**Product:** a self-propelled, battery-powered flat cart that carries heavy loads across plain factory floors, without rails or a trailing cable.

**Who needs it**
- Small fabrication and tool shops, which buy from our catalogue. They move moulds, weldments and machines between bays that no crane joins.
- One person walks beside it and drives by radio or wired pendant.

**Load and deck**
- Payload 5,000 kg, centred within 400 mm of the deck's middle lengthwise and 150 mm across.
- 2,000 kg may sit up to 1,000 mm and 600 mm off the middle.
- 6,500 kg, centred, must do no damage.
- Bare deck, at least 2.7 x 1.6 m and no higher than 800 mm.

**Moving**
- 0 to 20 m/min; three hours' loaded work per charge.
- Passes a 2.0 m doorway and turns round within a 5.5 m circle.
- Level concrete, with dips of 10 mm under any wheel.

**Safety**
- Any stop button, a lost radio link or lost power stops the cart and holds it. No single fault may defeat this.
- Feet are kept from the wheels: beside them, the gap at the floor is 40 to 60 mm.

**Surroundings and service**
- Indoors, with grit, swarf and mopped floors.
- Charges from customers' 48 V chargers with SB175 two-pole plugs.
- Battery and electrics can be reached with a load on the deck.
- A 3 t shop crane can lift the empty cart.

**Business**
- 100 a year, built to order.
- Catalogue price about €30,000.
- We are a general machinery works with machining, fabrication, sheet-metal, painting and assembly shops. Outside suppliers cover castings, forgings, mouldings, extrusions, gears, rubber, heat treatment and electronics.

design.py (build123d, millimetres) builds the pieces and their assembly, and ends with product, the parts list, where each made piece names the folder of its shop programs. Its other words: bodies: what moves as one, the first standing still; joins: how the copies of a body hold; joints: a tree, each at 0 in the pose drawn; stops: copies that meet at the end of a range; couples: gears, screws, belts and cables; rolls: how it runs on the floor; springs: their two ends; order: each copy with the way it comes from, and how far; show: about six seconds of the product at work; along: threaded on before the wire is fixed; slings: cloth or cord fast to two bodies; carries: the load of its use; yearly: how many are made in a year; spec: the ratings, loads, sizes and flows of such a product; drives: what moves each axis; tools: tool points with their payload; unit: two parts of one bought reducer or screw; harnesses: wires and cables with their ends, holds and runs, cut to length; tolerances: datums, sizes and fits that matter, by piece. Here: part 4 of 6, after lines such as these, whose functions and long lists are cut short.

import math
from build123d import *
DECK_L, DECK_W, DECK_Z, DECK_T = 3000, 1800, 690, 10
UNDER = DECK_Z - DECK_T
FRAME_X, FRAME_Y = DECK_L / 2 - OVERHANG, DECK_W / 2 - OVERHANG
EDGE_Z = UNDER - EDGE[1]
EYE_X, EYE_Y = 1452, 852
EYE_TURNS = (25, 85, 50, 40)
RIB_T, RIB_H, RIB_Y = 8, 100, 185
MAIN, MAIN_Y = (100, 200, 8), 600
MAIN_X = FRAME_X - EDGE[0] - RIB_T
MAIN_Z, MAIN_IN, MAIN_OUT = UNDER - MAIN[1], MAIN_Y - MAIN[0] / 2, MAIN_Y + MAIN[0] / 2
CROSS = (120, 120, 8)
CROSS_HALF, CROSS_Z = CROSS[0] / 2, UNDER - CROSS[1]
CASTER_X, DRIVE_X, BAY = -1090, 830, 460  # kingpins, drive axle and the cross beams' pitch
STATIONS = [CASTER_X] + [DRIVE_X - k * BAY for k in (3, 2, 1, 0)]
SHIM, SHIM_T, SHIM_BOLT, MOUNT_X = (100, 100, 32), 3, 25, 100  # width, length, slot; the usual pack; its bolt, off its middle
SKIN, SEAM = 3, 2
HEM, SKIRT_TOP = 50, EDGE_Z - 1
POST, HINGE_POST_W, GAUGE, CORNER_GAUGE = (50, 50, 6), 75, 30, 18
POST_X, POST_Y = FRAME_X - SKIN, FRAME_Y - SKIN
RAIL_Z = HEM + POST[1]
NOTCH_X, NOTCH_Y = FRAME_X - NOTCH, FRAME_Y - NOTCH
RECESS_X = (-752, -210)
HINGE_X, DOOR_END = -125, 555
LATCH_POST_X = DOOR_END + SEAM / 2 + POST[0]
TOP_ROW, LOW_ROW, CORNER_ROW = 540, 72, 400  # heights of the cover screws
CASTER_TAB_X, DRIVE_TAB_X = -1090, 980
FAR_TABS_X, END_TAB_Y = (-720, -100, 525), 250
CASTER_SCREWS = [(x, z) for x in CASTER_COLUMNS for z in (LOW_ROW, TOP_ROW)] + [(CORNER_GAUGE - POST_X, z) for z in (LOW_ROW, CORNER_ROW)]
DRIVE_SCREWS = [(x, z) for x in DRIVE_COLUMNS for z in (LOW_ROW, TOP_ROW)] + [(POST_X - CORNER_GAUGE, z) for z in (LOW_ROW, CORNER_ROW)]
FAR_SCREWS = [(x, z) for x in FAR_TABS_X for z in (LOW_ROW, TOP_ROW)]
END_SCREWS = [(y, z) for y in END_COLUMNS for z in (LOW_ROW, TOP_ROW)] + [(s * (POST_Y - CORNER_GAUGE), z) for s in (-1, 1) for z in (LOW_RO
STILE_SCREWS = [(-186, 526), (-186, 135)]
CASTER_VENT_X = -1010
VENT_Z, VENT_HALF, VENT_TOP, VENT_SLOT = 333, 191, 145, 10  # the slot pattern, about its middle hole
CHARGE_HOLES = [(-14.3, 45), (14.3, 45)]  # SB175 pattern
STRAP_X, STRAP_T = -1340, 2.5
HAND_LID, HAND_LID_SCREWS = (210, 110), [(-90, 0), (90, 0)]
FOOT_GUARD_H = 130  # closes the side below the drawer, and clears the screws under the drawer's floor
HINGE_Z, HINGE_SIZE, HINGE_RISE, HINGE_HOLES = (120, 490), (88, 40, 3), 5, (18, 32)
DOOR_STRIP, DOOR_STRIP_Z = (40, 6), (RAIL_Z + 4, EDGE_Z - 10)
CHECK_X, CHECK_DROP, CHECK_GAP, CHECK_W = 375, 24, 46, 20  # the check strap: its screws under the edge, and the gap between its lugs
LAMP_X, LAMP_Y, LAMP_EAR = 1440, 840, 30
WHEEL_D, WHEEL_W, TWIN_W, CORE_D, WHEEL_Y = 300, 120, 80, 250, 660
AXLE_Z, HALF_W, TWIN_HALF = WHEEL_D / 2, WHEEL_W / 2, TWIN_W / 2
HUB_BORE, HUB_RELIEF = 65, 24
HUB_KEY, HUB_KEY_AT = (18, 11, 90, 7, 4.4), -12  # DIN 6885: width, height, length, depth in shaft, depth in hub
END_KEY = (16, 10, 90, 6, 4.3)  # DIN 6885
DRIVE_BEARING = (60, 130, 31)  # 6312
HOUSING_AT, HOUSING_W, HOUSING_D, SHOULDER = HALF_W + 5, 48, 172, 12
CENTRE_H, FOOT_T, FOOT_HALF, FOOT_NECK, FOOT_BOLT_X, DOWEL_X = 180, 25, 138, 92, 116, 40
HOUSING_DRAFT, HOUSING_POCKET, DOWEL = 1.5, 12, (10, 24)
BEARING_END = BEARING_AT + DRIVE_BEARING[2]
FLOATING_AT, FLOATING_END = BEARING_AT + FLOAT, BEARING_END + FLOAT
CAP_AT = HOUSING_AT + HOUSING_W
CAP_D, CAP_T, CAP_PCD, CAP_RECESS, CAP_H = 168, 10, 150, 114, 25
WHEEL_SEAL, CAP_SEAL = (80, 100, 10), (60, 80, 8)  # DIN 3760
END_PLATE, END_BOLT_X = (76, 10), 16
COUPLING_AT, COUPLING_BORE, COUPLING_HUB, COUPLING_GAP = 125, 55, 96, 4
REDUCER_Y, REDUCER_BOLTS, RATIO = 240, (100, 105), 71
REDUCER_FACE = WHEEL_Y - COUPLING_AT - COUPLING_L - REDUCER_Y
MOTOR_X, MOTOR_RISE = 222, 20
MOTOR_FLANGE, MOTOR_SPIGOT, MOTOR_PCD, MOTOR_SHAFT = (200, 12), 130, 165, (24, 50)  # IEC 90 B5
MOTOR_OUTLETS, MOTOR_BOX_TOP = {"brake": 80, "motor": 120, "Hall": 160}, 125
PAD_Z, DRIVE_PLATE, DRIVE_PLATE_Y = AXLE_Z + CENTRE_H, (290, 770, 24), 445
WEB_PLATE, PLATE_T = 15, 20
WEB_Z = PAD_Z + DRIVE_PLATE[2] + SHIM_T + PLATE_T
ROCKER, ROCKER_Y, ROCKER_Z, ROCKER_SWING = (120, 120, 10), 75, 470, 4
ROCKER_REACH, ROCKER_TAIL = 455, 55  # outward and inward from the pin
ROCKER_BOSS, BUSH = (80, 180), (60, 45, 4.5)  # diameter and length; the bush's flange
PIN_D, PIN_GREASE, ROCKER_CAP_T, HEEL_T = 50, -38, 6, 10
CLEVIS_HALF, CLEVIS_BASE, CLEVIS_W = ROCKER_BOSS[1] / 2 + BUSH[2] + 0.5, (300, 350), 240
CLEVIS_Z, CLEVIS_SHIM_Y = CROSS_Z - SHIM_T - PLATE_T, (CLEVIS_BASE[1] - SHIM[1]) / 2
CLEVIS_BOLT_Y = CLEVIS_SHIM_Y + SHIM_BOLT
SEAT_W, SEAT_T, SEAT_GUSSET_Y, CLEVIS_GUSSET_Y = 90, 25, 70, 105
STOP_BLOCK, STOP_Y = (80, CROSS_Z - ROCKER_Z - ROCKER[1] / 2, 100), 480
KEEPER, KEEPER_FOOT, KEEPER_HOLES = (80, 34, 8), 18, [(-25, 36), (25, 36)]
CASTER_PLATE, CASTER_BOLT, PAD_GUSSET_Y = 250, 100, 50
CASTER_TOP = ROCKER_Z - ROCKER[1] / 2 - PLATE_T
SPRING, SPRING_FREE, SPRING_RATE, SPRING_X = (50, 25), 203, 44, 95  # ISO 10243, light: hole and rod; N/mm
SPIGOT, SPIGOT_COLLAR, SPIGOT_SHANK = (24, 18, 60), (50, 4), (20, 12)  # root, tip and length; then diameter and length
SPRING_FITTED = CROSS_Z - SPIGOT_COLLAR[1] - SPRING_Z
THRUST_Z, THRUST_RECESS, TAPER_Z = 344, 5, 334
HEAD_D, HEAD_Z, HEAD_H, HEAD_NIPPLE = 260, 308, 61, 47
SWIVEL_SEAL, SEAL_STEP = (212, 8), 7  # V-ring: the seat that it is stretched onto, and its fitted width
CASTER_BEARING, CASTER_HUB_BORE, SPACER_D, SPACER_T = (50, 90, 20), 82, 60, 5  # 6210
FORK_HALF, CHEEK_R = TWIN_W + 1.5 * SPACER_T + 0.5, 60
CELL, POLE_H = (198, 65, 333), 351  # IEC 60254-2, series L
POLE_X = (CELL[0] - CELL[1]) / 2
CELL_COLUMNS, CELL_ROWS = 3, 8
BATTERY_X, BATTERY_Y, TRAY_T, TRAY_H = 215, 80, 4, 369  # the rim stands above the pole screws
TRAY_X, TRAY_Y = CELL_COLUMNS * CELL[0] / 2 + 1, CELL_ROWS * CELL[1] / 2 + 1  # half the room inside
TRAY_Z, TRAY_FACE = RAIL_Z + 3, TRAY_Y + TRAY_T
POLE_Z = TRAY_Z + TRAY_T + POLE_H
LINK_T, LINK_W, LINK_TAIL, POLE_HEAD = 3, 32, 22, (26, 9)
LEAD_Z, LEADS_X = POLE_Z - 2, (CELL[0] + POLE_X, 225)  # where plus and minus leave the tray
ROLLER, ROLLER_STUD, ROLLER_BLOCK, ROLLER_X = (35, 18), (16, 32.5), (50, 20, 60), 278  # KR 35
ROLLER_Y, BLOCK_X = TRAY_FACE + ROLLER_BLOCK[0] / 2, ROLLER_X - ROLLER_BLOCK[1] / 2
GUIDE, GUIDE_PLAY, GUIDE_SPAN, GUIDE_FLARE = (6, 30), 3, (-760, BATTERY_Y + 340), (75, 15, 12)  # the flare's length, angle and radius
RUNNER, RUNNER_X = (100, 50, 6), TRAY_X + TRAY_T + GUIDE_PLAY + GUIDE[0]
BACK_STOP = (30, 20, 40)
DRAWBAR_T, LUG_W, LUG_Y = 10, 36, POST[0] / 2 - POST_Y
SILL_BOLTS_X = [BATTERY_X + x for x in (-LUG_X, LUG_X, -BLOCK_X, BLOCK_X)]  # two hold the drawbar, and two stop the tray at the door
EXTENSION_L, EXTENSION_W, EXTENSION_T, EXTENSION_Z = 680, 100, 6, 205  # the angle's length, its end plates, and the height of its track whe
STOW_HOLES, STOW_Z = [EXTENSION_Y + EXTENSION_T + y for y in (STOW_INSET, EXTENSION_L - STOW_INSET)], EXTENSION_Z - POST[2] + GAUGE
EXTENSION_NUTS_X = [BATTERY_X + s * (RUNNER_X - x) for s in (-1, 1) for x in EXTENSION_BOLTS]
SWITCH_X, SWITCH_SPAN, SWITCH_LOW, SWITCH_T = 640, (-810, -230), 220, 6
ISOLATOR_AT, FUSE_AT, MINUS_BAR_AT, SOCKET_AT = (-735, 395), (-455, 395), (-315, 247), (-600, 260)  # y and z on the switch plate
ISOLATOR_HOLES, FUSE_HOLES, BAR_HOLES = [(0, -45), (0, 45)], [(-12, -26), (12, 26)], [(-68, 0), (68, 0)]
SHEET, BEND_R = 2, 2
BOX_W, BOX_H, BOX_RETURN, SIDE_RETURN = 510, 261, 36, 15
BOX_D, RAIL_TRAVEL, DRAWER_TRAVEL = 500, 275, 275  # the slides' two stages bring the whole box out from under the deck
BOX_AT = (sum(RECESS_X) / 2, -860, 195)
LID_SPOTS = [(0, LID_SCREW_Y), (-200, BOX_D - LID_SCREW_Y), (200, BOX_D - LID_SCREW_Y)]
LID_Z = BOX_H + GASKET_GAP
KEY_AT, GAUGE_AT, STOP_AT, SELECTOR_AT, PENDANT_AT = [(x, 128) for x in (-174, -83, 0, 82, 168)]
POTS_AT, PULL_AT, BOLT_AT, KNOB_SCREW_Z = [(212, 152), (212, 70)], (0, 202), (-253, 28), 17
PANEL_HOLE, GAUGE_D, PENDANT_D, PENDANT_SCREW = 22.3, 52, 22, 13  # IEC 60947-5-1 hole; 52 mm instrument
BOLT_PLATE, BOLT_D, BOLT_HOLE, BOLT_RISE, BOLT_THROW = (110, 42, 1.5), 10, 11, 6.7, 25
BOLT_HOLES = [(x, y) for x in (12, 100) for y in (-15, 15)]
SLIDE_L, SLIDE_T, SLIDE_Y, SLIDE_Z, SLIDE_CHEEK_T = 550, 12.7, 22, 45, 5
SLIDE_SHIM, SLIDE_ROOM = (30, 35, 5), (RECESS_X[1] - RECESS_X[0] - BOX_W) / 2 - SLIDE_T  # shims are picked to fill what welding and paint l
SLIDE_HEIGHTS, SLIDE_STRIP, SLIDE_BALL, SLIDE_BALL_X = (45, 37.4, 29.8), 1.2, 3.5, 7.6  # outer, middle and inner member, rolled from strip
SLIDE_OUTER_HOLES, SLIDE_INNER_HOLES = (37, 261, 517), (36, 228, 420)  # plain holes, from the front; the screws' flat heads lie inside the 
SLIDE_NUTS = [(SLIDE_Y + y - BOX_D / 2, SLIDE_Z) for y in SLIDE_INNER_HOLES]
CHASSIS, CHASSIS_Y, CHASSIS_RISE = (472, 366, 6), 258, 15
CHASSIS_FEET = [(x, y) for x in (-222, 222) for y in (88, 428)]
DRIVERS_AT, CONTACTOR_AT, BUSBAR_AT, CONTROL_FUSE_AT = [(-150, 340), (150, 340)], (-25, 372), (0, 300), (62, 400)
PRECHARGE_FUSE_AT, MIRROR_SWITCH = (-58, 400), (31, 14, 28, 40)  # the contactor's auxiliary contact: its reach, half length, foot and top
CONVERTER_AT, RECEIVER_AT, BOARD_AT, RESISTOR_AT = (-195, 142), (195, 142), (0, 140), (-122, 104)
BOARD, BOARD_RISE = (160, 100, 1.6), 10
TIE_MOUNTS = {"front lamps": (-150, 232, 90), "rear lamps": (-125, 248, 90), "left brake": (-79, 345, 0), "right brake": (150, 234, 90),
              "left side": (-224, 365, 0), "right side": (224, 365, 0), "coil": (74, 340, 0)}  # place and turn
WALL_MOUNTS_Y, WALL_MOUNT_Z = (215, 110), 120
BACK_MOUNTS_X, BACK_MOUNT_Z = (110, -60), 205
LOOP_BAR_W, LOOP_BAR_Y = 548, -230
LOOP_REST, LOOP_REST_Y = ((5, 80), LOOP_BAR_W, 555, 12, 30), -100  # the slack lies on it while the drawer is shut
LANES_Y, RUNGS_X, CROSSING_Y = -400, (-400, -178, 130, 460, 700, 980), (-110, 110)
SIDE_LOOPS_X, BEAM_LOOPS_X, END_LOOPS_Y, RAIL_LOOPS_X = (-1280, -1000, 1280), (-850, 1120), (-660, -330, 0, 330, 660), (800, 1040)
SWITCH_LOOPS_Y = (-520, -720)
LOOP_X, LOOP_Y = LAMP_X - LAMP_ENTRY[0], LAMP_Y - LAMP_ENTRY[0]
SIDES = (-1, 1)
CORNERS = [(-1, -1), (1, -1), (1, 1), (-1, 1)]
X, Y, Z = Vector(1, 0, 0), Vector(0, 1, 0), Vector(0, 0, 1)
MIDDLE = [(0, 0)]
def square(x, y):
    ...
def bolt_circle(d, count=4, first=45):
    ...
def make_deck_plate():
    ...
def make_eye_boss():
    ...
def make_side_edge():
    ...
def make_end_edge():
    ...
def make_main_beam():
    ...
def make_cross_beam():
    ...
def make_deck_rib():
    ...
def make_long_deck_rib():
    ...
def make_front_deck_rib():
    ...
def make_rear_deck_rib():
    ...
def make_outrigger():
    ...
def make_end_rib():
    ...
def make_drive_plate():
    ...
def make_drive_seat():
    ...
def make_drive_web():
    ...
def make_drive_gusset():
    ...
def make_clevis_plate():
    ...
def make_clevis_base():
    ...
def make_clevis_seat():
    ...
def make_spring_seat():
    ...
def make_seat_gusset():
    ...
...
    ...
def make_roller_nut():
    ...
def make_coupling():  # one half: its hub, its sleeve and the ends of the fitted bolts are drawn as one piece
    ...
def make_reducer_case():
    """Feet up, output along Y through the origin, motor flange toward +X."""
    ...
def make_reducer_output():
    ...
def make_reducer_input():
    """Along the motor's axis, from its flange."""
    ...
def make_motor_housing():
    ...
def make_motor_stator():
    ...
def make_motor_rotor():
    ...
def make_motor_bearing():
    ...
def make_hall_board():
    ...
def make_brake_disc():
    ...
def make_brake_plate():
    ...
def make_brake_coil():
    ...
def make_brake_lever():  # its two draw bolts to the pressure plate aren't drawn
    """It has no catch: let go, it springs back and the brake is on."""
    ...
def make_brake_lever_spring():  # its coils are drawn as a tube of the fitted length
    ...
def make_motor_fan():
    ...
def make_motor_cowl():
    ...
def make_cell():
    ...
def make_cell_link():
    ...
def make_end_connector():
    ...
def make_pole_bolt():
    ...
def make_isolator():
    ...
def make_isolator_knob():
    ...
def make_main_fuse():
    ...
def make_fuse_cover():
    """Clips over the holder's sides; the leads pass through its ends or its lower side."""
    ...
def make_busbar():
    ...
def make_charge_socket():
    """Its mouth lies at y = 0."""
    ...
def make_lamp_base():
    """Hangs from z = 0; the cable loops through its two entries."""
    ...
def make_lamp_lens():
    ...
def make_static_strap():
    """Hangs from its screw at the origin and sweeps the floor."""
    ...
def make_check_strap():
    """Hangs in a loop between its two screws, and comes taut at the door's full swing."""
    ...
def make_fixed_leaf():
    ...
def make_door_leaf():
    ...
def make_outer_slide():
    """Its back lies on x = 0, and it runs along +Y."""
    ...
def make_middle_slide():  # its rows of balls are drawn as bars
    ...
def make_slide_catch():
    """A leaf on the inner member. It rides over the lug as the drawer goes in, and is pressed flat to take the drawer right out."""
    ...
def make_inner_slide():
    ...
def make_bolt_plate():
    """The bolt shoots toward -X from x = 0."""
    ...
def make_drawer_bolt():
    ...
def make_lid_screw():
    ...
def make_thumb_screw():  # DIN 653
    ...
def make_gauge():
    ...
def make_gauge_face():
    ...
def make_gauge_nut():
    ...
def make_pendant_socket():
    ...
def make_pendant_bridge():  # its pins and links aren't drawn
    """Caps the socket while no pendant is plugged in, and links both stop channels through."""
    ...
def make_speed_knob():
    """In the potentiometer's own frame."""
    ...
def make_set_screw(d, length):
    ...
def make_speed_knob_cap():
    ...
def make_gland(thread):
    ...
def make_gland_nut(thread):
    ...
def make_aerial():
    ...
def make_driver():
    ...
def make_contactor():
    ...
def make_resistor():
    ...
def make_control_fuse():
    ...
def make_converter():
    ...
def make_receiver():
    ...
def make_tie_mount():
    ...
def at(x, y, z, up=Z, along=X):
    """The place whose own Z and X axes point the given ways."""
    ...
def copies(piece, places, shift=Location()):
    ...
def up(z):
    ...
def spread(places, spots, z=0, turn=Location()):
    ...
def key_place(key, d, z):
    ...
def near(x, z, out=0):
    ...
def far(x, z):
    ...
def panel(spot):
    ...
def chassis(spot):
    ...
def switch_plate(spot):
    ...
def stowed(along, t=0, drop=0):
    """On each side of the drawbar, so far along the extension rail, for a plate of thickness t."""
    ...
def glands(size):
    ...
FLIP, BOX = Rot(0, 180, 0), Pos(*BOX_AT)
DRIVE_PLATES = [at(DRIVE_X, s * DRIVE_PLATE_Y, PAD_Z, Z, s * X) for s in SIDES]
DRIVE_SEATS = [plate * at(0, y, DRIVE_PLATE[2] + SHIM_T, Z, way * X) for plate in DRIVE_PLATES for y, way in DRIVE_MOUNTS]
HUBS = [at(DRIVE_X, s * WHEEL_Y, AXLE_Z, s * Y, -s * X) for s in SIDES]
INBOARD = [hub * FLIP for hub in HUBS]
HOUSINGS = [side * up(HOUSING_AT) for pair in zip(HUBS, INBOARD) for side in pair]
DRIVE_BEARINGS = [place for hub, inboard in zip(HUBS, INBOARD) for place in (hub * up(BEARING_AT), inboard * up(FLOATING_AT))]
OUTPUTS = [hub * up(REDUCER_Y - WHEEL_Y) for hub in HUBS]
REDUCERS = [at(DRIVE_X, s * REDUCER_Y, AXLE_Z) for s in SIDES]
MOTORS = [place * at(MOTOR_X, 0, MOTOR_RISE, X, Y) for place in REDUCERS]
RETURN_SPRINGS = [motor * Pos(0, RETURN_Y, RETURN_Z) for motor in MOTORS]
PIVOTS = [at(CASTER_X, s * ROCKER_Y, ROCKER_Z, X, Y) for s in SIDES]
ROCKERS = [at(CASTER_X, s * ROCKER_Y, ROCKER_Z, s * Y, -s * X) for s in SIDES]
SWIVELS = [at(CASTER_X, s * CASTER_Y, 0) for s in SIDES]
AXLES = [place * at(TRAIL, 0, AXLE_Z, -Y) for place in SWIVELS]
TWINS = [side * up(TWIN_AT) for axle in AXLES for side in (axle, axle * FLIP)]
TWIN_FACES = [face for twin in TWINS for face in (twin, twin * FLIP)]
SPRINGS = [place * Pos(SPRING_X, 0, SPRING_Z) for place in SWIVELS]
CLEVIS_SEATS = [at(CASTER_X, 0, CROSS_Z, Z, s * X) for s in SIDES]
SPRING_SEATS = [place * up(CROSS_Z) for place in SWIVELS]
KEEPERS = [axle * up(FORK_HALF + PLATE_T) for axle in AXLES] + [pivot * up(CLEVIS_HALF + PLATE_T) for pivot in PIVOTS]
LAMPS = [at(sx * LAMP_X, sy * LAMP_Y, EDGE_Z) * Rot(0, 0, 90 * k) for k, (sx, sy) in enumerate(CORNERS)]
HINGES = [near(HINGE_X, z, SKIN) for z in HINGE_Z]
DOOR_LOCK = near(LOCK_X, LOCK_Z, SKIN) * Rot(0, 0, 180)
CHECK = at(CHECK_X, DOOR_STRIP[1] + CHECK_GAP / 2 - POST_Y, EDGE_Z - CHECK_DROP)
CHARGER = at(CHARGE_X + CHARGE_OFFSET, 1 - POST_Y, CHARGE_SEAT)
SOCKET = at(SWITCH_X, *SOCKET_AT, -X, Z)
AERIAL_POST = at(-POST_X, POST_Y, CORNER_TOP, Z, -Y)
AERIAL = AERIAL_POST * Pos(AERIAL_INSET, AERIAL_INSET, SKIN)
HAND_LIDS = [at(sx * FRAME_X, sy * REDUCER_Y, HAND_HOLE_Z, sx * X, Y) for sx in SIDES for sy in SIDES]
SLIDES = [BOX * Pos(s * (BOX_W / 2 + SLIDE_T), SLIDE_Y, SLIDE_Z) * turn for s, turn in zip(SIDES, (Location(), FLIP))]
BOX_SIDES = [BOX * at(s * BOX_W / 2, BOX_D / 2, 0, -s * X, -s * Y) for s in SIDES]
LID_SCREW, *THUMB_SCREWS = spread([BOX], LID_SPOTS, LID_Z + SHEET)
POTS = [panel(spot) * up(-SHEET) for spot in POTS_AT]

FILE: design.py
# heel, turn, and the rail and the edge member that each skirt post joins
SKIRT_POSTS = [(-NOTCH_X, -POST_Y, 0, "Short rail-1", "Side edge-1"), (NOTCH_X, -POST_Y, 90, "Long rail-1", "Side edge-1"),
               (-NOTCH_X, POST_Y, 270, "Far rail-1", "Side edge-2"), *[(x, POST_Y, 180, "Far rail-1", "Side edge-2") for x in (RECESS_X[0], LATCH_POST_X, NOTCH_X)],
               *[(sx * POST_X, sy * NOTCH_Y, 90 * k, f"End rail-{1 + (sx > 0)}", f"End edge-{1 + (sx > 0)}") for k, (sx, sy) in enumerate(CORNERS)]]
TABS = [*[(at(x, POST[2] / 2 - POST_Y, EDGE_Z, -Z), "Side edge-1") for x in (CASTER_TAB_X, DRIVE_TAB_X)],
        *[(at(x, POST_Y - POST[2] / 2, EDGE_Z, -Z), "Side edge-2") for x in (CASTER_TAB_X, *FAR_TABS_X, DRIVE_TAB_X)],
        *[(at(sx * (POST_X - POST[2] / 2), sy * END_TAB_Y, EDGE_Z, -Z, Y), f"End edge-{1 + (sx > 0)}") for sx, sy in CORNERS]]
RUNGS = [*[at(x, LANES_Y, UNDER, -Z, Y) for x in RUNGS_X], *[at(DRIVE_X + MOTOR_X + MOTOR_OUTLETS["motor"], y, UNDER, -Z) for y in CROSSING_Y]]

LOOPS = [*[(at(x, -LOOP_Y, EDGE_Z, -Z), "Side edge-1") for x in SIDE_LOOPS_X], *[(at(x, -MAIN_Y, MAIN_Z, -Z, Y), "Main beam-1") for x in BEAM_LOOPS_X],
         *[(at(s * LOOP_X, y, EDGE_Z, -Z, Y), f"End edge-{1 + (s > 0)}") for s in SIDES for y in END_LOOPS_Y],
         *[(at(SWITCH_X + SWITCH_T / 2, y, SWITCH_LOW, -Z, Y), "Switch plate-1") for y in SWITCH_LOOPS_Y],
         *[(at(x, POST[0] / 2 - POST_Y, RAIL_Z), "Long rail-1") for x in RAIL_LOOPS_X]]
# the cells in series, to and fro by rows: middle, and the side that the plus pole is on
CELLS = [(BATTERY_X + (-1) ** row * (1 - k) * CELL[0], BATTERY_Y + (row - (CELL_ROWS - 1) / 2) * CELL[1], (-1) ** row) for row in range(CELL_ROWS) for k in range(CELL_COLUMNS)]
POLES = [Vector(x + s * way * POLE_X, y, POLE_Z) for x, y, way in CELLS for s in (1, -1)]
LINKS = [at(*((a + b) / 2), Z, b - a) for a, b in zip(POLES[1::2], POLES[2::2])]
END_POLES = [at(*POLES[0], Z, -Y), at(*POLES[-1], Z, -X - Y)]
TRAY_GLANDS = [at(BATTERY_X + x, BATTERY_Y - TRAY_FACE, LEAD_Z, -Y) for x in LEADS_X]
ROLLERS = [at(BATTERY_X + sx * ROLLER_X, BATTERY_Y + sy * ROLLER_Y, RAIL_Z + ROLLER[0] / 2, sx * X, Y) for sx, sy in CORNERS]
COVER_SCREWS = [*[near(x, z, SKIN) for x, z in CASTER_SCREWS + DRIVE_SCREWS + STILE_SCREWS], *[far(x, z) * FLIP for x, z in CASTER_SCREWS + FAR_SCREWS + DRIVE_SCREWS],
                *[at(s * FRAME_X, y, z, s * X, Y) for s in SIDES for y, z in END_SCREWS]]
SWITCH_SCREWS = [switch_plate(spot) * Pos(u, v, 4) for spot, spots in ((ISOLATOR_AT, ISOLATOR_HOLES), (FUSE_AT, FUSE_HOLES), (MINUS_BAR_AT, BAR_HOLES)) for u, v in spots]
MOUNTS = [*[chassis(spot) * Rot(0, 0, turn) for *spot, turn in TIE_MOUNTS.values()], *[BOX * at(SHEET - BOX_W / 2, y, WALL_MOUNT_Z, X, -Z) for y in WALL_MOUNTS_Y],
          *[BOX * at(x, BOX_D - SHEET, BACK_MOUNT_Z, -Y, Z) for x in BACK_MOUNTS_X]]

if __name__ == "__main__":
    assembly = Compound(children=[
        at(0, 0, UNDER) * make_deck_plate(),  # Deck plate-1
        *copies(make_eye_boss(), [at(x, y, UNDER) for x, y in square(EYE_X, EYE_Y)]),  # Eye boss
        *copies(make_eye_bolt_bolt(), [at(x, y, DECK_Z) * Rot(0, 0, turn) for (x, y), turn in zip(square(EYE_X, EYE_Y), EYE_TURNS)]),  # Lifting eye
        *copies(make_side_edge(), [at(0, s * FRAME_Y, EDGE_Z, -s * X, -s * Y) for s in SIDES]),  # Side edge
        *copies(make_end_edge(), [at(s * FRAME_X, 0, EDGE_Z, s * Y, -s * X) for s in SIDES]),  # End edge
        *copies(make_main_beam(), [at(0, s * MAIN_Y, UNDER - MAIN[1] / 2, X, Y) for s in SIDES]),  # Main beam
        *copies(make_cross_beam(), [at(x, 0, UNDER - CROSS[1] / 2, -Y) for x in STATIONS]),  # Cross beam
        *copies(make_deck_rib(), [at(x + CROSS_HALF, s * RIB_Y, UNDER - RIB_H / 2, X, Y) for x in STATIONS[1:-1] for s in SIDES]),  # Deck rib
        *copies(make_long_deck_rib(), [at(CASTER_X + CROSS_HALF, s * RIB_Y, UNDER - RIB_H / 2, X, Y) for s in SIDES]),  # Long deck rib
        *copies(make_front_deck_rib(), [at(-MAIN_X, s * RIB_Y, UNDER - RIB_H / 2, X, Y) for s in SIDES]),  # Front deck rib
        *copies(make_rear_deck_rib(), [at(DRIVE_X + CROSS_HALF, s * RIB_Y, UNDER - RIB_H / 2, X, Y) for s in SIDES]),  # Rear deck rib
        *copies(make_outrigger(), [at(x - s * RIB_T / 2, s * MAIN_OUT, UNDER, s * X, s * Y) for s in SIDES for x in STATIONS]),  # Outrigger
        *copies(make_end_rib(), [at(s * MAIN_X, 0, UNDER, s * X, s * Y) for s in SIDES]),  # End rib
        *copies(make_drive_seat(), DRIVE_SEATS),  # Drive seat
        *copies(make_drive_web(), [at(DRIVE_X + s * x, s * DRIVE_PLATE_Y, WEB_Z, s * X, s * Y) for s in SIDES for x in (CROSS_HALF, -CROSS_HALF - WEB_PLATE)]),  # Drive web
        *copies(make_drive_gusset(), [at(DRIVE_X + w * (CROSS_HALF + WEB_PLATE), s * (MAIN_Y - MAIN[0] / 4) + w * WEB_PLATE / 2, WEB_Z, -w * Y, w * X) for s in SIDES for w in (s, -s)]),  # Drive gusset
        *copies(make_clevis_seat(), CLEVIS_SEATS),  # Clevis seat
        *copies(make_spring_seat(), SPRING_SEATS),  # Spring seat
        *copies(make_seat_gusset(), [seat * at(CROSS_HALF, s * y + WEB_PLATE / 2, SEAT_T, -Y) for seats, y in ((CLEVIS_SEATS, CLEVIS_GUSSET_Y), (SPRING_SEATS, SEAT_GUSSET_Y)) for seat in seats for s in SIDES]),  # Seat gusset
        *copies(make_rocker_stop(), [at(CASTER_X - STOP_BLOCK[2] / 2, s * STOP_Y, CROSS_Z - STOP_BLOCK[1] / 2, X, Y) for s in SIDES]),  # Rocker stop
        at(RECESS_X[0], -POST_Y, RAIL_Z, -X, Y) * make_short_rail(),  # Short rail-1
        at(POST_X, -POST_Y, RAIL_Z, -X, Y) * make_long_rail(),  # Long rail-1
        at(-POST_X, POST_Y, RAIL_Z, X, -Y) * make_far_rail(),  # Far rail-1
        *copies(make_end_rail(), [at(s * POST_X, s * POST_Y, RAIL_Z, -s * Y, -s * X) for s in SIDES]),  # End rail
        *copies(make_skirt_post(), [at(x, y, RAIL_Z) * Rot(0, 0, turn) for x, y, turn, _, _ in SKIRT_POSTS]),  # Skirt post
        *copies(make_corner_post(), [at(x, y, RAIL_Z) * Rot(0, 0, 90 * k) for k, (x, y) in enumerate(square(POST_X, POST_Y))]),  # Corner post
        at(RECESS_X[0], -POST_Y, RAIL_Z, Z, Y) * make_recess_post(),  # Recess post-1
        at(LATCH_POST_X, -POST_Y, RAIL_Z, Z, Y) * make_latch_post(),  # Latch post-1
        at(RECESS_X[1], -POST_Y, RAIL_Z) * make_hinge_post(),  # Hinge post-1
        *copies(make_cover_tab(), [place for place, _ in TABS]),  # Cover tab
        *copies(make_battery_runner(), [at(BATTERY_X + s * RUNNER_X, 0, RAIL_Z, s * Y, s * X) for s in SIDES]),  # Battery runner
        *copies(make_runner_hanger(), [at(BATTERY_X + sx * RUNNER_X, sy * MAIN_Y - sx * POST[1] / 2, RAIL_Z, Z, sx * X) for sx, sy in CORNERS]),  # Runner hanger
        *copies(make_tray_guide(), [at(BATTERY_X + s * (RUNNER_X - GUIDE[0] / 2), GUIDE_SPAN[1], RAIL_Z + GUIDE[1] / 2, s * Z, -Y) for s in SIDES]),  # Tray guide
        *copies(make_back_stop(), [at(BATTERY_X + s * ROLLER_X, BATTERY_Y + TRAY_FACE + ROLLER_BLOCK[0] + 2 + BACK_STOP[1] / 2, RAIL_Z) for s in SIDES]),  # Back stop
        *copies(make_weld_nut(), [at(x, LUG_Y, RAIL_Z - POST[2], -Z) for x in SILL_BOLTS_X] + [at(x, POST[2] - POST_Y, LOW_ROW, Y) for x in EXTENSION_NUTS_X]),  # Weld nut
        *copies(make_slide_cheek(), [at(x, -MAIN_Y, BOX_AT[2] + SLIDE_Z, X, Y) for x in (RECESS_X[0] - SLIDE_CHEEK_T, RECESS_X[1])]),  # Slide cheek
        at(SWITCH_X, -MAIN_Y, MAIN_Z, X, Y) * make_switch_plate(),  # Switch plate-1
        CHARGER * make_socket_bracket(),  # Socket bracket-1
        AERIAL_POST * make_aerial_bracket(),  # Aerial bracket-1
        at(RECESS_X[0], POST[2] / 2 - POST_Y, HEM + FOOT_GUARD_H / 2, X, Z) * make_foot_guard(),  # Foot guard-1
        *copies(make_cable_rung(), RUNGS),  # Cable rung
        at(BOX_AT[0], LOOP_BAR_Y, UNDER, -Z) * make_loop_bar(),  # Loop bar-1
        at(BOX_AT[0], LOOP_REST_Y, UNDER, -Z) * make_loop_rest(),  # Loop rest-1
        *copies(make_tie_loop(), [place for place, _ in LOOPS]),  # Tie loop

        *copies(make_caster_cover(), [near(CASTER_VENT_X, VENT_Z), far(CASTER_VENT_X, VENT_Z)]),  # Caster cover
        near(DRIVE_X, VENT_Z) * make_drive_cover(),  # Drive cover-1
        far(DRIVE_X, VENT_Z) * make_far_drive_cover(),  # Far drive cover-1
        far(0, VENT_Z) * make_far_cover(),  # Far cover-1
        *copies(make_end_cover(), [at(s * POST_X, 0, VENT_Z, s * X, s * Y) for s in SIDES]),  # End cover
        *copies(make_hand_hole_lid(), HAND_LIDS),  # Hand hole lid
        *copies(make_clinch_nut(), spread(HAND_LIDS, HAND_LID_SCREWS, -SKIN, FLIP)),  # Hand hole nut
        *copies(make_pan_screw(4, 8), spread(HAND_LIDS, HAND_LID_SCREWS, SHEET)),  # Hand hole screw
        near(HINGE_X, VENT_Z) * make_hinge_stile(),  # Hinge stile-1
        *copies(make_pan_screw(6, 10), COVER_SCREWS),  # Cover screw
        near(HINGE_X, VENT_Z) * make_door(),  # Door-1
        at(HINGE_X + sum(HINGE_HOLES) / 2, DOOR_STRIP[1] / 2 - POST_Y, DOOR_STRIP_Z[0]) * make_door_strip(),  # Door strip-1
        *copies(make_check_lug(), [CHECK * at(0, s * (CHECK_GAP + DOOR_STRIP[1]) / 2, s * CHECK_DROP, -s * Z) for s in (1, -1)]),  # Check lug
        CHECK * make_check_strap(),  # Check strap-1
        *copies(make_pan_screw(5, 8), [CHECK * at(0, s * (CHECK_GAP / 2 - STRAP_T), 0, -s * Y) for s in (1, -1)]),  # Check screw
        *copies(make_fixed_leaf(), HINGES),  # Hinge fixed leaf
        *copies(make_door_leaf(), HINGES),  # Hinge door leaf
        *copies(make_pan_screw(5, 12), [hinge * Pos(s * x, 0, HINGE_SIZE[2]) for s in SIDES for hinge in HINGES for x in HINGE_HOLES]),  # Hinge screw
        DOOR_LOCK * make_cam_lock_barrel(),  # Door lock barrel-1
        DOOR_LOCK * make_cam_lock_plug(),  # Door lock plug-1
        DOOR_LOCK * make_cam_lock_nut(),  # Door lock nut-1
        *copies(make_lamp_base(), LAMPS),  # Lamp base
        *copies(make_lamp_lens(), LAMPS),  # Lamp lens
        *copies(make_pan_screw(5, 10), spread(LAMPS, [(s * LAMP_EAR, -s * LAMP_EAR) for s in SIDES], -4, FLIP)),  # Lamp screw
        AERIAL * make_aerial(),  # Aerial-1
        CHARGER * make_charge_socket(),  # Charge socket-1
        *copies(make_cap_screw(6, 35), spread([CHARGER, SOCKET], CHARGE_HOLES, 26)),  # Socket screw
        near(STRAP_X, LOW_ROW, -POST[2]) * FLIP * make_static_strap(),  # Static strap-1
        near(STRAP_X, LOW_ROW, -POST[2] - STRAP_T) * FLIP * make_pan_screw(5, 8),  # Strap screw-1

        *copies(make_drive_plate(), DRIVE_PLATES),  # Drive plate
        *copies(make_shim(SHIM, SHIM_T), spread(DRIVE_SEATS + spread(CLEVIS_SEATS, [(0, CLEVIS_SHIM_Y)]), [(s * MOUNT_X, 0) for s in SIDES], -SHIM_T)),  # Mount shim
        *copies(make_flange_bolt(16, 50), spread(DRIVE_SEATS, [(s * MOUNT_X, SHIM_BOLT) for s in SIDES], -SHIM_T - DRIVE_PLATE[2], FLIP)),  # Drive mount bolt
        *copies(make_drive_wheel_core(), HUBS),  # Drive wheel core
        *copies(make_tread(), HUBS),  # Tread
        *copies(make_tyre_band(WHEEL_W), HUBS),  # Tyre band
        *copies(make_drive_shaft(), HUBS),  # Drive shaft
        *copies(make_key(HUB_KEY), HUBS, key_place(HUB_KEY, HUB_BORE, HUB_KEY_AT)),  # Wheel key
        *copies(make_wheel_spacer(), HUBS, up(HALF_W)),  # Wheel spacer
        *copies(make_shaft_end_plate(), HUBS, up(BEARING_END)),  # Shaft end plate
        *copies(make_flange_bolt(12, 30), spread(HUBS, [(s * END_BOLT_X, 0) for s in SIDES], BEARING_END + END_PLATE[1])),  # End plate bolt
        *copies(make_external_circlip_ring(), INBOARD, up(FLOATING_END)),  # Shaft circlip
        *copies(make_bearing_housing(), HOUSINGS),  # Bearing housing
        *copies(make_inner_ring(*DRIVE_BEARING), DRIVE_BEARINGS),  # Drive bearing inner ring
        *copies(make_outer_ring(*DRIVE_BEARING), DRIVE_BEARINGS),  # Drive bearing outer ring
        *copies(make_shaft_seal(*WHEEL_SEAL), HOUSINGS, up(1)),  # Wheel seal
        *copies(make_blind_cap(), HUBS, up(CAP_AT)),  # Blind cap
        *copies(make_seal_cap(), INBOARD, up(CAP_AT)),  # Seal cap
        *copies(make_shaft_seal(*CAP_SEAL), INBOARD, up(CAP_AT + CAP_T - 0.5) * FLIP),  # Cap seal
        *copies(make_cap_screw(8, 25), spread(HOUSINGS, bolt_circle(CAP_PCD), HOUSING_W + CAP_T)),  # Cap screw
        *copies(make_dowel(), spread(HOUSINGS, [(s * DOWEL_X, CENTRE_H - DOWEL[1] / 2) for s in SIDES], HOUSING_W / 2, Rot(-90, 0, 0))),  # Housing dowel
        *copies(make_flange_bolt(16, 45), spread(HOUSINGS, [(s * FOOT_BOLT_X, CENTRE_H - FOOT_T) for s in SIDES], HOUSING_W / 2, Rot(90, 0, 0))),  # Housing bolt
        *copies(make_coupling(), INBOARD, up(COUPLING_AT)),  # Gear coupling
        *copies(make_coupling(), OUTPUTS, up(REDUCER_FACE)),  # Coupling driving half
        *copies(make_key(END_KEY), [p * up(COUPLING_AT) for p in INBOARD] + [p * up(REDUCER_FACE) for p in OUTPUTS], key_place(END_KEY, COUPLING_BORE, COUPLING_HUB / 2)),  # Coupling key
        *copies(make_reducer_case(), REDUCERS),  # Reducer case
        *copies(make_reducer_output(), OUTPUTS),  # Reducer output
        *copies(make_reducer_input(), MOTORS),  # Reducer input
        *copies(make_flange_bolt(16, 45), spread(REDUCERS, square(*REDUCER_BOLTS), CENTRE_H - FOOT_T, FLIP)),  # Reducer bolt
        *copies(make_motor_housing(), MOTORS),  # Motor housing
        *copies(make_motor_stator(), MOTORS),  # Motor stator
        *copies(make_motor_rotor(), MOTORS),  # Motor rotor
        *copies(make_motor_bearing(), [motor * up(z) for motor in MOTORS for z in (7, 212)]),  # Motor bearing
        *copies(make_hall_board(), MOTORS),  # Hall sensor ring
        *copies(make_brake_disc(), MOTORS),  # Brake disc
        *copies(make_brake_plate(), MOTORS),  # Brake pressure plate
        *copies(make_brake_coil(), MOTORS),  # Brake coil
        *copies(make_brake_lever(), MOTORS),  # Brake lever
        *copies(make_brake_lever_spring(), RETURN_SPRINGS),  # Brake lever spring
        *copies(make_motor_fan(), MOTORS),  # Motor fan
        *copies(make_motor_cowl(), MOTORS),  # Motor cowl
        *copies(make_cap_screw(10, 30), spread(MOTORS, bolt_circle(MOTOR_PCD), MOTOR_FLANGE[1])),  # Motor screw

        *copies(make_rocker_beam(), ROCKERS),  # Rocker beam
        *copies(make_rocker_boss(), PIVOTS, up(-ROCKER_BOSS[1] / 2)),  # Rocker boss
        *copies(make_rocker_heel(), ROCKERS, up(-ROCKER_TAIL - HEEL_T)),  # Rocker heel
        *copies(make_rocker_cap(), ROCKERS, up(ROCKER_REACH)),  # Rocker cap
        *copies(make_caster_pad(), SWIVELS, up(CASTER_TOP)),  # Caster pad
        *copies(make_pad_gusset(), [place * at(sx * ROCKER[0] / 2, sy * PAD_GUSSET_Y + sx * WEB_PLATE / 2, CASTER_TOP + PLATE_T, -sx * Y, sx * X) for place in SWIVELS for sx, sy in CORNERS]),  # Pad gusset
        *copies(make_rocker_bush(), [side for pivot in PIVOTS for side in (pivot, pivot * FLIP)], up(ROCKER_BOSS[1] / 2)),  # Rocker bush
        at(CASTER_X, 0, CLEVIS_Z) * make_clevis_base(),  # Clevis base-1
        *copies(make_clevis_plate(), [at(CASTER_X + x, 0, ROCKER_Z, X, Y) for x in (CLEVIS_HALF, -CLEVIS_HALF - PLATE_T)]),  # Clevis plate
        *copies(make_flange_bolt(16, 50), [at(CASTER_X + x, y, CLEVIS_Z, -Z) for x, y in square(MOUNT_X, CLEVIS_BOLT_Y)]),  # Clevis bolt
        *copies(make_spring_spigot(), [end for place in SPRINGS for end in (place, place * up(SPRING_FITTED) * FLIP)], up(-SPIGOT_COLLAR[1])),  # Spring spigot
        *copies(make_rocker_spring(), SPRINGS),  # Rocker spring
        *copies(make_rocker_pin(), PIVOTS),  # Rocker pin
        *copies(make_keeper_plate(), KEEPERS),  # Keeper plate
        *copies(make_flange_bolt(10, 25), spread(KEEPERS, KEEPER_HOLES, KEEPER[2])),  # Keeper bolt
        *copies(make_grease_nipple_nipple(), [p * at(-HEAD_D / 2, 0, HEAD_Z + HEAD_NIPPLE, -X, Y) for p in SWIVELS] + [p * FLIP * up(CLEVIS_HALF + PLATE_T + 2) for p in PIVOTS]),  # Grease nipple
        *copies(make_caster_plate(), SWIVELS, up(CASTER_TOP - PLATE_T)),  # Caster plate
        *copies(make_flange_bolt(16, 40), spread(SWIVELS, square(CASTER_BOLT, CASTER_BOLT), CASTER_TOP + PLATE_T)),  # Caster bolt
        *copies(make_kingpin(), SWIVELS, up(CASTER_TOP)),  # Kingpin
        *copies(make_thrust_ball_bearing_housing_washer(), SWIVELS, up(THRUST_Z)),  # Thrust bearing lower washer
        *copies(make_thrust_ball_bearing_balls(), SWIVELS, up(THRUST_Z)),  # Thrust bearing balls
        *copies(make_thrust_ball_bearing_shaft_washer(), SWIVELS, up(THRUST_Z)),  # Thrust bearing upper washer
        *copies(make_taper_roller_bearing_outer_ring(), SWIVELS, up(TAPER_Z) * FLIP),  # Taper bearing outer ring
        *copies(make_taper_roller_bearing_inner_ring(), SWIVELS, up(TAPER_Z) * FLIP),  # Taper bearing inner ring
        *copies(make_kingpin_nut(), SWIVELS, up(TAPER_Z - TAPER_ROLLER_BEARING_T) * FLIP),  # Kingpin nut
        *copies(make_fork_head(), SWIVELS, up(HEAD_Z)),  # Fork head
        *copies(make_swivel_seal(), SWIVELS, up(HEAD_Z + HEAD_H - SEAL_STEP)),  # Swivel seal
        *copies(make_swivel_cap(), SWIVELS, up(HEAD_Z)),  # Swivel cap
        *copies(make_fork_cheek(), [axle * up(z) for axle in AXLES for z in (FORK_HALF, -FORK_HALF - PLATE_T)]),  # Fork cheek
        *copies(make_caster_wheel_core(), TWINS),  # Caster wheel core
        *copies(make_caster_tread(), TWINS),  # Caster tread
        *copies(make_tyre_band(TWIN_W), TWINS),  # Caster tyre band
        *copies(make_inner_ring(*CASTER_BEARING), TWIN_FACES, up(TWIN_HALF - CASTER_BEARING[2])),  # Caster bearing inner ring
        *copies(make_outer_ring(*CASTER_BEARING), TWIN_FACES, up(TWIN_HALF - CASTER_BEARING[2])),  # Caster bearing outer ring
        *copies(make_bearing_spacer(), TWINS, up(CASTER_BEARING[2] - TWIN_HALF)),  # Bearing spacer
        *copies(make_axle_spacer(), [axle * up(k * (TWIN_W + SPACER_T) - SPACER_T / 2) for axle in AXLES for k in (1, 0, -1)]),  # Axle spacer
        *copies(make_caster_axle(), AXLES),  # Caster axle

        at(BATTERY_X, BATTERY_Y, TRAY_Z) * make_battery_tray(),  # Battery tray-1
        *copies(make_tray_end(), [at(BATTERY_X + s * TRAY_X, BATTERY_Y, TRAY_Z, s * X, s * Y) for s in SIDES]),  # Tray end
        *copies(make_roller_block(), [at(BATTERY_X + x, BATTERY_Y + y, TRAY_Z, Z, Y) for x, y in square(BLOCK_X, ROLLER_Y)]),  # Roller block
        *copies(make_roller_stud(), ROLLERS),  # Roller stud
        *copies(make_tray_roller(), ROLLERS),  # Tray roller
        *copies(make_roller_nut(), ROLLERS, up(-ROLLER_BLOCK[1]) * FLIP),  # Roller nut
        at(BATTERY_X + DRAWBAR_T / 2, BATTERY_Y - TRAY_FACE, TRAY_Z, -X, -Y) * make_drawbar(),  # Drawbar-1
        *copies(make_tray_lug(), [at(BATTERY_X + s * DRAWBAR_T / 2, LUG_Y, RAIL_Z, -s * Y, s * X) for s in SIDES]),  # Tray lug
        *copies(make_flange_bolt(12, 25), [at(x, LUG_Y, RAIL_Z + POST[2]) for x in SILL_BOLTS_X[:2]]),  # Tray bolt
        *copies(make_flange_bolt(12, 25), [at(x, LUG_Y, RAIL_Z) for x in SILL_BOLTS_X[2:]]),  # Tray stop bolt

        *copies(make_extension_rail(), stowed(EXTENSION_T + EXTENSION_L / 2, drop=POST[2])),  # Extension rail
        *copies(make_extension_flange(), stowed(0, EXTENSION_T)),  # Extension flange
        *copies(make_extension_foot(), stowed(EXTENSION_T + EXTENSION_L, EXTENSION_T)),  # Extension foot
        *copies(make_flange_bolt(12, 25), [at(BATTERY_X + s * (DRAWBAR_T / 2 + POST[2]), y, STOW_Z, s * X, Y) for s, y in zip(SIDES, STOW_HOLES)]),  # Extension bolt
        *copies(make_cell(), [at(x, y, TRAY_Z + TRAY_T, Z, way * X) for x, y, way in CELLS]),  # Cell
        *copies(make_cell_link(), LINKS),  # Cell link
        *copies(make_end_connector(), END_POLES),  # End connector
        *copies(make_pole_bolt(), [at(*pole) for pole in POLES], up(LINK_T)),  # Pole bolt
        SOCKET * make_charge_socket(),  # Battery socket-1
        switch_plate(ISOLATOR_AT) * make_isolator(),  # Isolator-1
        switch_plate(ISOLATOR_AT) * make_isolator_knob(),  # Isolator knob-1
        switch_plate(FUSE_AT) * make_main_fuse(),  # Main fuse-1
        switch_plate(FUSE_AT) * make_fuse_cover(),  # Fuse cover-1
        *copies(make_busbar(), [switch_plate(MINUS_BAR_AT), chassis(BUSBAR_AT)]),  # Minus busbar
        *copies(make_cap_screw(4, 10), SWITCH_SCREWS),  # Switch screw

        BOX * make_box_body(),  # Box body-1
        *copies(make_box_side(), BOX_SIDES),  # Box side
        BOX * at(0, BOX_D / 2, LID_Z + SHEET, -Z) * make_box_lid(),  # Box lid-1
        BOX * at(0, BOX_D / 2, LID_Z, -Z) * make_lid_gasket(),  # Lid gasket-1
        LID_SCREW * make_lid_screw(),  # Lid screw-1
        *copies(make_thumb_screw(), THUMB_SCREWS),  # Thumb screw
        *copies(make_lid_boss(), spread([BOX], LID_SPOTS, BOX_H)),  # Lid boss
        *copies(make_outer_slide(), SLIDES),  # Outer slide
        *copies(make_middle_slide(), SLIDES),  # Middle slide
        *copies(make_inner_slide(), SLIDES),  # Inner slide
        *copies(make_slide_catch(), SLIDES),  # Slide catch
        *copies(make_shim(SLIDE_SHIM, SLIDE_ROOM), [slide * at(0, y, 0, -X, -s * Y) for slide, s in zip(SLIDES, SIDES) for y in SLIDE_OUTER_HOLES]),  # Slide shim
        *copies(make_slide_screw(10), [slide * at(SLIDE_STRIP, y, 0, X, Y) for slide in SLIDES for y in SLIDE_OUTER_HOLES]),  # Outer slide screw
        *copies(make_slide_screw(6), spread(BOX_SIDES, SLIDE_NUTS, -SLIDE_STRIP, FLIP)),  # Inner slide screw
        *copies(make_clinch_nut(), spread(BOX_SIDES, SLIDE_NUTS, SHEET)),  # Slide nut
        panel(BOLT_AT) * make_bolt_plate(),  # Bolt plate-1
        panel(BOLT_AT) * make_drawer_bolt(),  # Drawer bolt-1
        *copies(make_pan_screw(4, 8), spread([panel(BOLT_AT)], BOLT_HOLES, BOLT_PLATE[2])),  # Bolt plate screw
        *copies(make_nut(4), spread([panel(BOLT_AT)], BOLT_HOLES, -SHEET, FLIP)),  # Bolt plate nut
        panel(PULL_AT) * make_star_knob_knob(),  # Pull knob-1
        panel(PULL_AT) * make_star_knob_insert(),  # Pull knob stud-1
        panel(PULL_AT) * up(-SHEET) * FLIP * make_nut(8),  # Pull knob nut-1
        panel(STOP_AT) * make_emergency_stop_body(),  # Emergency stop body-1
        panel(STOP_AT) * make_emergency_stop_head(),  # Emergency stop head-1
        panel(STOP_AT) * make_emergency_stop_nut(),  # Emergency stop nut-1
        panel(STOP_AT) * make_emergency_stop_contacts(),  # Emergency stop contacts-1
        panel(KEY_AT) * make_key_selector_switch_head(),  # Key switch head-1
        panel(KEY_AT) * make_key_selector_switch_lock(),  # Key switch lock-1
        panel(KEY_AT) * make_key_selector_switch_nut(),  # Key switch nut-1
        panel(KEY_AT) * make_key_selector_switch_contacts(),  # Key switch contacts-1
        panel(SELECTOR_AT) * make_selector_switch_head(),  # Selector head-1
        panel(SELECTOR_AT) * make_selector_switch_handle(),  # Selector handle-1
        panel(SELECTOR_AT) * make_selector_switch_nut(),  # Selector nut-1
        panel(SELECTOR_AT) * make_selector_switch_contacts(),  # Selector contacts-1
        panel(GAUGE_AT) * make_gauge(),  # Battery gauge-1
        panel(GAUGE_AT) * make_gauge_face(),  # Gauge face-1
        panel(GAUGE_AT) * up(-SHEET) * FLIP * make_gauge_nut(),  # Gauge nut-1
        panel(PENDANT_AT) * make_pendant_socket(),  # Pendant socket-1
        panel(PENDANT_AT) * make_pendant_bridge(),  # Pendant bridge-1
        *copies(make_pan_screw(3, 8), spread([panel(PENDANT_AT)], square(PENDANT_SCREW, PENDANT_SCREW), 2)),  # Pendant screw
        *copies(make_nut(3), spread([panel(PENDANT_AT)], square(PENDANT_SCREW, PENDANT_SCREW), -SHEET, FLIP)),  # Pendant nut
        *copies(make_potentiometer_body(), POTS),  # Potentiometer
        *copies(make_potentiometer_shaft(), POTS),  # Potentiometer shaft
        *copies(make_potentiometer_nut(), POTS),  # Potentiometer nut
        *copies(make_speed_knob(), POTS),  # Speed knob
        *copies(make_speed_knob_cap(), POTS),  # Speed knob cap
        *copies(make_set_screw(4, 6), POTS, at(-POTENTIOMETER_SHAFT / 2 - 6, 0, KNOB_SCREW_Z, -X, Y)),  # Knob screw
        *copies(make_gland(12), glands(12)),  # Small gland
        *copies(make_gland_nut(12), spread(glands(12), MIDDLE, -SHEET) + [AERIAL * up(-SKIN)], FLIP),  # Small gland nut
        *copies(make_gland(20), glands(20) + TRAY_GLANDS),  # Battery gland
        *copies(make_gland_nut(20), spread(glands(20), MIDDLE, -SHEET) + spread(TRAY_GLANDS, MIDDLE, -TRAY_T), FLIP),  # Battery gland nut
        *copies(make_gland(25), glands(25)),  # Large gland
        *copies(make_gland_nut(25), glands(25), up(-SHEET) * FLIP),  # Large gland nut
        *copies(make_plate_standoff(), spread([BOX], CHASSIS_FEET, SHEET)),  # Plate standoff
        *copies(make_pan_screw(6, 8), spread([BOX], CHASSIS_FEET, 0, FLIP)),  # Floor screw
        BOX * at(0, CHASSIS_Y, SHEET + CHASSIS_RISE) * make_mounting_plate(),  # Mounting plate-1
        *copies(make_pan_screw(6, 12), [chassis(spot) for spot in CHASSIS_FEET]),  # Plate screw
        *copies(make_driver(), [chassis(spot) for spot in DRIVERS_AT]),  # Motor driver
        chassis(CONTACTOR_AT) * make_contactor(),  # Contactor-1
        chassis(RESISTOR_AT) * make_resistor(),  # Precharge resistor-1
        chassis(CONTROL_FUSE_AT) * make_control_fuse(),  # Control fuse-1
        chassis(PRECHARGE_FUSE_AT) * make_control_fuse(),  # Precharge fuse-1
        chassis(CONVERTER_AT) * make_converter(),  # Converter-1
        chassis(RECEIVER_AT) * make_receiver(),  # Radio receiver-1
        *copies(make_cap_screw(4, 10), [chassis(spot) for spot in CHASSIS_SCREWS], up(4)),  # Unit screw
        *copies(make_board_standoff(), [chassis(spot) for spot in BOARD_POSTS]),  # Board standoff
        chassis(BOARD_AT) * up(BOARD_RISE) * make_control_board(),  # Control board-1
        *copies(make_pan_screw(3, 6), [chassis(spot) for spot in BOARD_POSTS], up(BOARD_RISE + BOARD[2])),  # Board screw
        *copies(make_tie_mount(), MOUNTS),  # Tie mount
    ])


# ======== The product

YELLOW, GREY, BLACK, BLUE = "#f2a714 paint", "#465259 paint", "black paint", "#2f5d8a paint"
S235, DC01, C45 = "mild steel S235", "steel DC01", "steel C45"
HANDS = ("left", "right")
# Load zone: the centre of the rated load lies within 400 of the deck's middle along it and 150 across; that of 2 t within 1,000 and 600.
PAYLOAD_KG, MOST_KG = 5000, 6500


def made(material, finish, *names):
    return {name: {"folder": name.lower().replace(" ", "_"), "material": material, "finish": finish} for name in names}


def standard(size, *names):
    return {name: {"bought": size} for name in names}


def unit(sold_as, *parts):
    """The parts of one bought unit, each (name, material, finish, grams, threads ...)."""
    return {name: {"bought": sold_as, "material": material, "finish": finish, "grams": grams, **({"threads": threads} if threads else {})}
            for name, material, finish, grams, *threads in parts}


def thread(male, d, pitch, start, end):
    start, end = ([0, 0, p] if isinstance(p, (int, float)) else list(p) for p in (start, end))
    return {"male": male, "d": d, "pitch": pitch, "from": start, "to": end}


def flange_bolts(d, pitch, length, grams, *names):
    return unit(f"hex flange bolt M{d} x {length}, class 8.8, zinc plated, DIN 6921",
                *[(name, "steel, class 8.8", "zinc steel", grams, thread(True, d, pitch, -2 * pitch, -length)) for name in names])


def gland_pieces(size, name, grams):
    return {**unit(f"nylon cable gland M{size} x 1.5, IP68", (name, "pa6", "light grey plastic", grams, thread(True, size, 1.5, 0, -9))),
            **unit(f"nylon gland locknut M{size} x 1.5", (name + " nut", "pa6", "light grey plastic", grams / 5, thread(False, size, 1.5, 0, 5)))}


def every(name, count, first=1):
    return [f"{name}-{k}" for k in range(first, first + count)]


def share(name, count, k):
    """The k-th lot of count copies, from 1."""
    return every(name, count, (k - 1) * count + 1)


def each(k, *names):
    return [f"{name}-{k}" for name in names]


def joined(how, name, partners):
    return [[f"{name}-{k}", other, how] for k, other in enumerate(partners, 1)]


def numbered(name, *numbers):
    return [f"{name}-{k}" for k in numbers]


def put(names, way=None, travel=60):
    return {"put": [names] if isinstance(names, str) else names, **({"from": list(way), "travel": travel} if way is not None else {})}


def lead(names, *moves):
    """Several straight moves, from its place outward."""
    return {**put(names), "path": [list(move) for move in moves]}


def group(name, *steps):
    return {"group": name, "steps": list(steps)}


def hinge(name, on, place, span=None, way=1, **more):
    return {"name": name, "type": "hinge", "on": on, "moves": name, "at": list(place.position), "axis": list(way * place.z_axis.direction), **({"range": span} if span else {}), **more}


def slide(name, on, place, way, travel, **more):
    return {"name": name, "type": "slide", "on": on, "moves": name, "at": list(place.position), "axis": list(way), "range": [0, travel], **more}


BEARING_STEEL = ("bearing steel 100Cr6", "ground steel")
PIECES = {
    **made(S235, YELLOW, "Deck plate", "Eye boss", "Side edge", "End edge", "Main beam", "Cross beam", "Deck rib", "Long deck rib", "Front deck rib", "Rear deck rib", "Outrigger",
           "End rib", "Drive plate", "Drive seat", "Drive web", "Drive gusset", "Clevis plate", "Clevis base", "Clevis seat", "Spring seat", "Seat gusset", "Rocker stop",
           "Battery runner", "Runner hanger", "Tray guide", "Back stop", "Switch plate", "Cable rung",
           "Loop bar", "Loop rest", "Tie loop", "Rocker boss", "Rocker cap", "Rocker heel", "Spring spigot", "Caster pad", "Pad gusset", "Caster plate", "Fork head", "Fork cheek"),
    **made(S235, GREY, "Short rail", "Long rail", "Far rail", "End rail", "Skirt post", "Corner post", "Recess post", "Latch post", "Hinge post", "Cover tab", "Slide cheek",
           "Socket bracket", "Aerial bracket", "Door strip", "Check lug", "Lid boss", "Foot guard"),
    **made("structural steel S355", YELLOW, "Rocker beam"),
    **made(DC01, GREY, "Caster cover", "Drive cover", "Far drive cover", "Far cover", "End cover", "Hand hole lid", "Hinge stile", "Door", "Box body", "Box side", "Box lid"),
    **made(S235, BLACK, "Battery tray", "Tray end", "Tray lug", "Roller block", "Drawbar", "Extension rail", "Extension flange", "Extension foot"),
    **made("cast steel", GREY, "Drive wheel core", "Caster wheel core"),
    **made("ductile iron", YELLOW, "Bearing housing"),
    **made(C45, "blackened steel", "Drive shaft", "Wheel spacer", "Kingpin", "Caster axle"),
    **made("alloy steel 42CrMo4", "blackened steel", "Rocker pin"),
    **made(S235, "zinc steel", "Shaft end plate", "Blind cap", "Seal cap", "Keeper plate", "Bearing spacer", "Axle spacer"),
    **made("phosphor bronze", "bronze", "Rocker bush"),
    **made("aluminium 6061-T6", "aluminium", "Mounting plate"),
    **made("foam", "black rubber", "Lid gasket"),
    **made("FR4", "green", "Control board"),
    **standard("ISO7045 M6x12", "Plate screw"), **standard("ISO7045 M6x10", "Cover screw"), **standard("ISO7045 M6x8", "Floor screw"), **standard("CLINCH M4", "Slide nut", "Hand hole nut"),
    **standard("ISO7045 M5x12", "Hinge screw"), **standard("ISO7045 M5x10", "Lamp screw"), **standard("ISO7045 M5x8", "Strap screw", "Check screw"),
    **standard("ISO7045 M4x8", "Bolt plate screw", "Hand hole screw"), **standard("ISO7045 M3x8", "Pendant screw"), **standard("ISO7045 M3x6", "Board screw"),
    **standard("ISO4762 M10x30", "Motor screw"), **standard("ISO4762 M8x25", "Cap screw"), **standard("ISO4762 M6x35", "Socket screw"),
    **standard("ISO4762 M4x10", "Switch screw", "Unit screw"), **standard("ISO2338 10x24", "Housing dowel"),
    **standard("ISO4032 M8", "Pull knob nut"), **standard("ISO4032 M4", "Bolt plate nut"), **standard("ISO4032 M3", "Pendant nut"), **standard("ISO4035 M16x1.5", "Roller nut"),
    **flange_bolts(16, 2, 50, 127.1, "Drive mount bolt", "Clevis bolt"), **flange_bolts(16, 2, 45, 120.5, "Housing bolt", "Reducer bolt"), **flange_bolts(16, 2, 40, 113.8, "Caster bolt"),
    **flange_bolts(12, 1.75, 30, 49.5, "End plate bolt"), **flange_bolts(12, 1.75, 25, 45.8, "Tray bolt", "Tray stop bolt", "Extension bolt"), **flange_bolts(10, 1.5, 25, 30.1, "Keeper bolt"),
    **unit("press-on tyre 300 x 120 x 250, cast polyurethane 95 Shore A on a steel band, 3200 kg",
           ("Tread", "polyurethane", "#b9722d rubber", 2450), ("Tyre band", S235, "steel", 3770)),
    **unit("crowned press-on tyre 300 x 80 x 250, cast polyurethane 95 Shore A on a steel band, 2000 kg",
           ("Caster tread", "polyurethane", "#b9722d rubber", 1560), ("Caster tyre band", S235, "steel", 2520)),
    **unit(f"die spring ISO 10243, light, {SPRING[0]} x {SPRING_FREE}, {SPRING_RATE} N/mm", ("Rocker spring", "spring steel", "green paint", 640)),
    **unit("pack of slotted machine shims 100 x 100, slot 32, leaves 0.1 to 3", ("Mount shim", "stainless steel 304", "stainless steel", 190)),
    **unit("pack of slotted machine shims 35 x 30, slot 9, leaves 0.1 to 2", ("Slide shim", "stainless steel 304", "stainless steel", 22)),
    **unit("stud-type track roller KR 35 PP", ("Roller stud", *BEARING_STEEL, 110, thread(True, ROLLER_STUD[0], 1.5, -ROLLER_STUD[1], -15.5)), ("Tray roller", *BEARING_STEEL, 65)),
    **unit("hexagon weld nut DIN 929 M12, unplated", ("Weld nut", S235, "steel", 14, thread(False, 12, 1.75, 0, 10))),
    **unit("eye bolt DIN580 M24, 1800 kg, steel C15E, zinc-plated", ("Lifting eye", "forged steel C15E", "zinc steel", 740, thread(True, 24, 3, -36, 0))),
    **unit("oval surface hinge 88 x 40 x 3, stainless", ("Hinge fixed leaf", "stainless steel 304", "stainless steel", 44), ("Hinge door leaf", "stainless steel 304", "stainless steel", 36)),
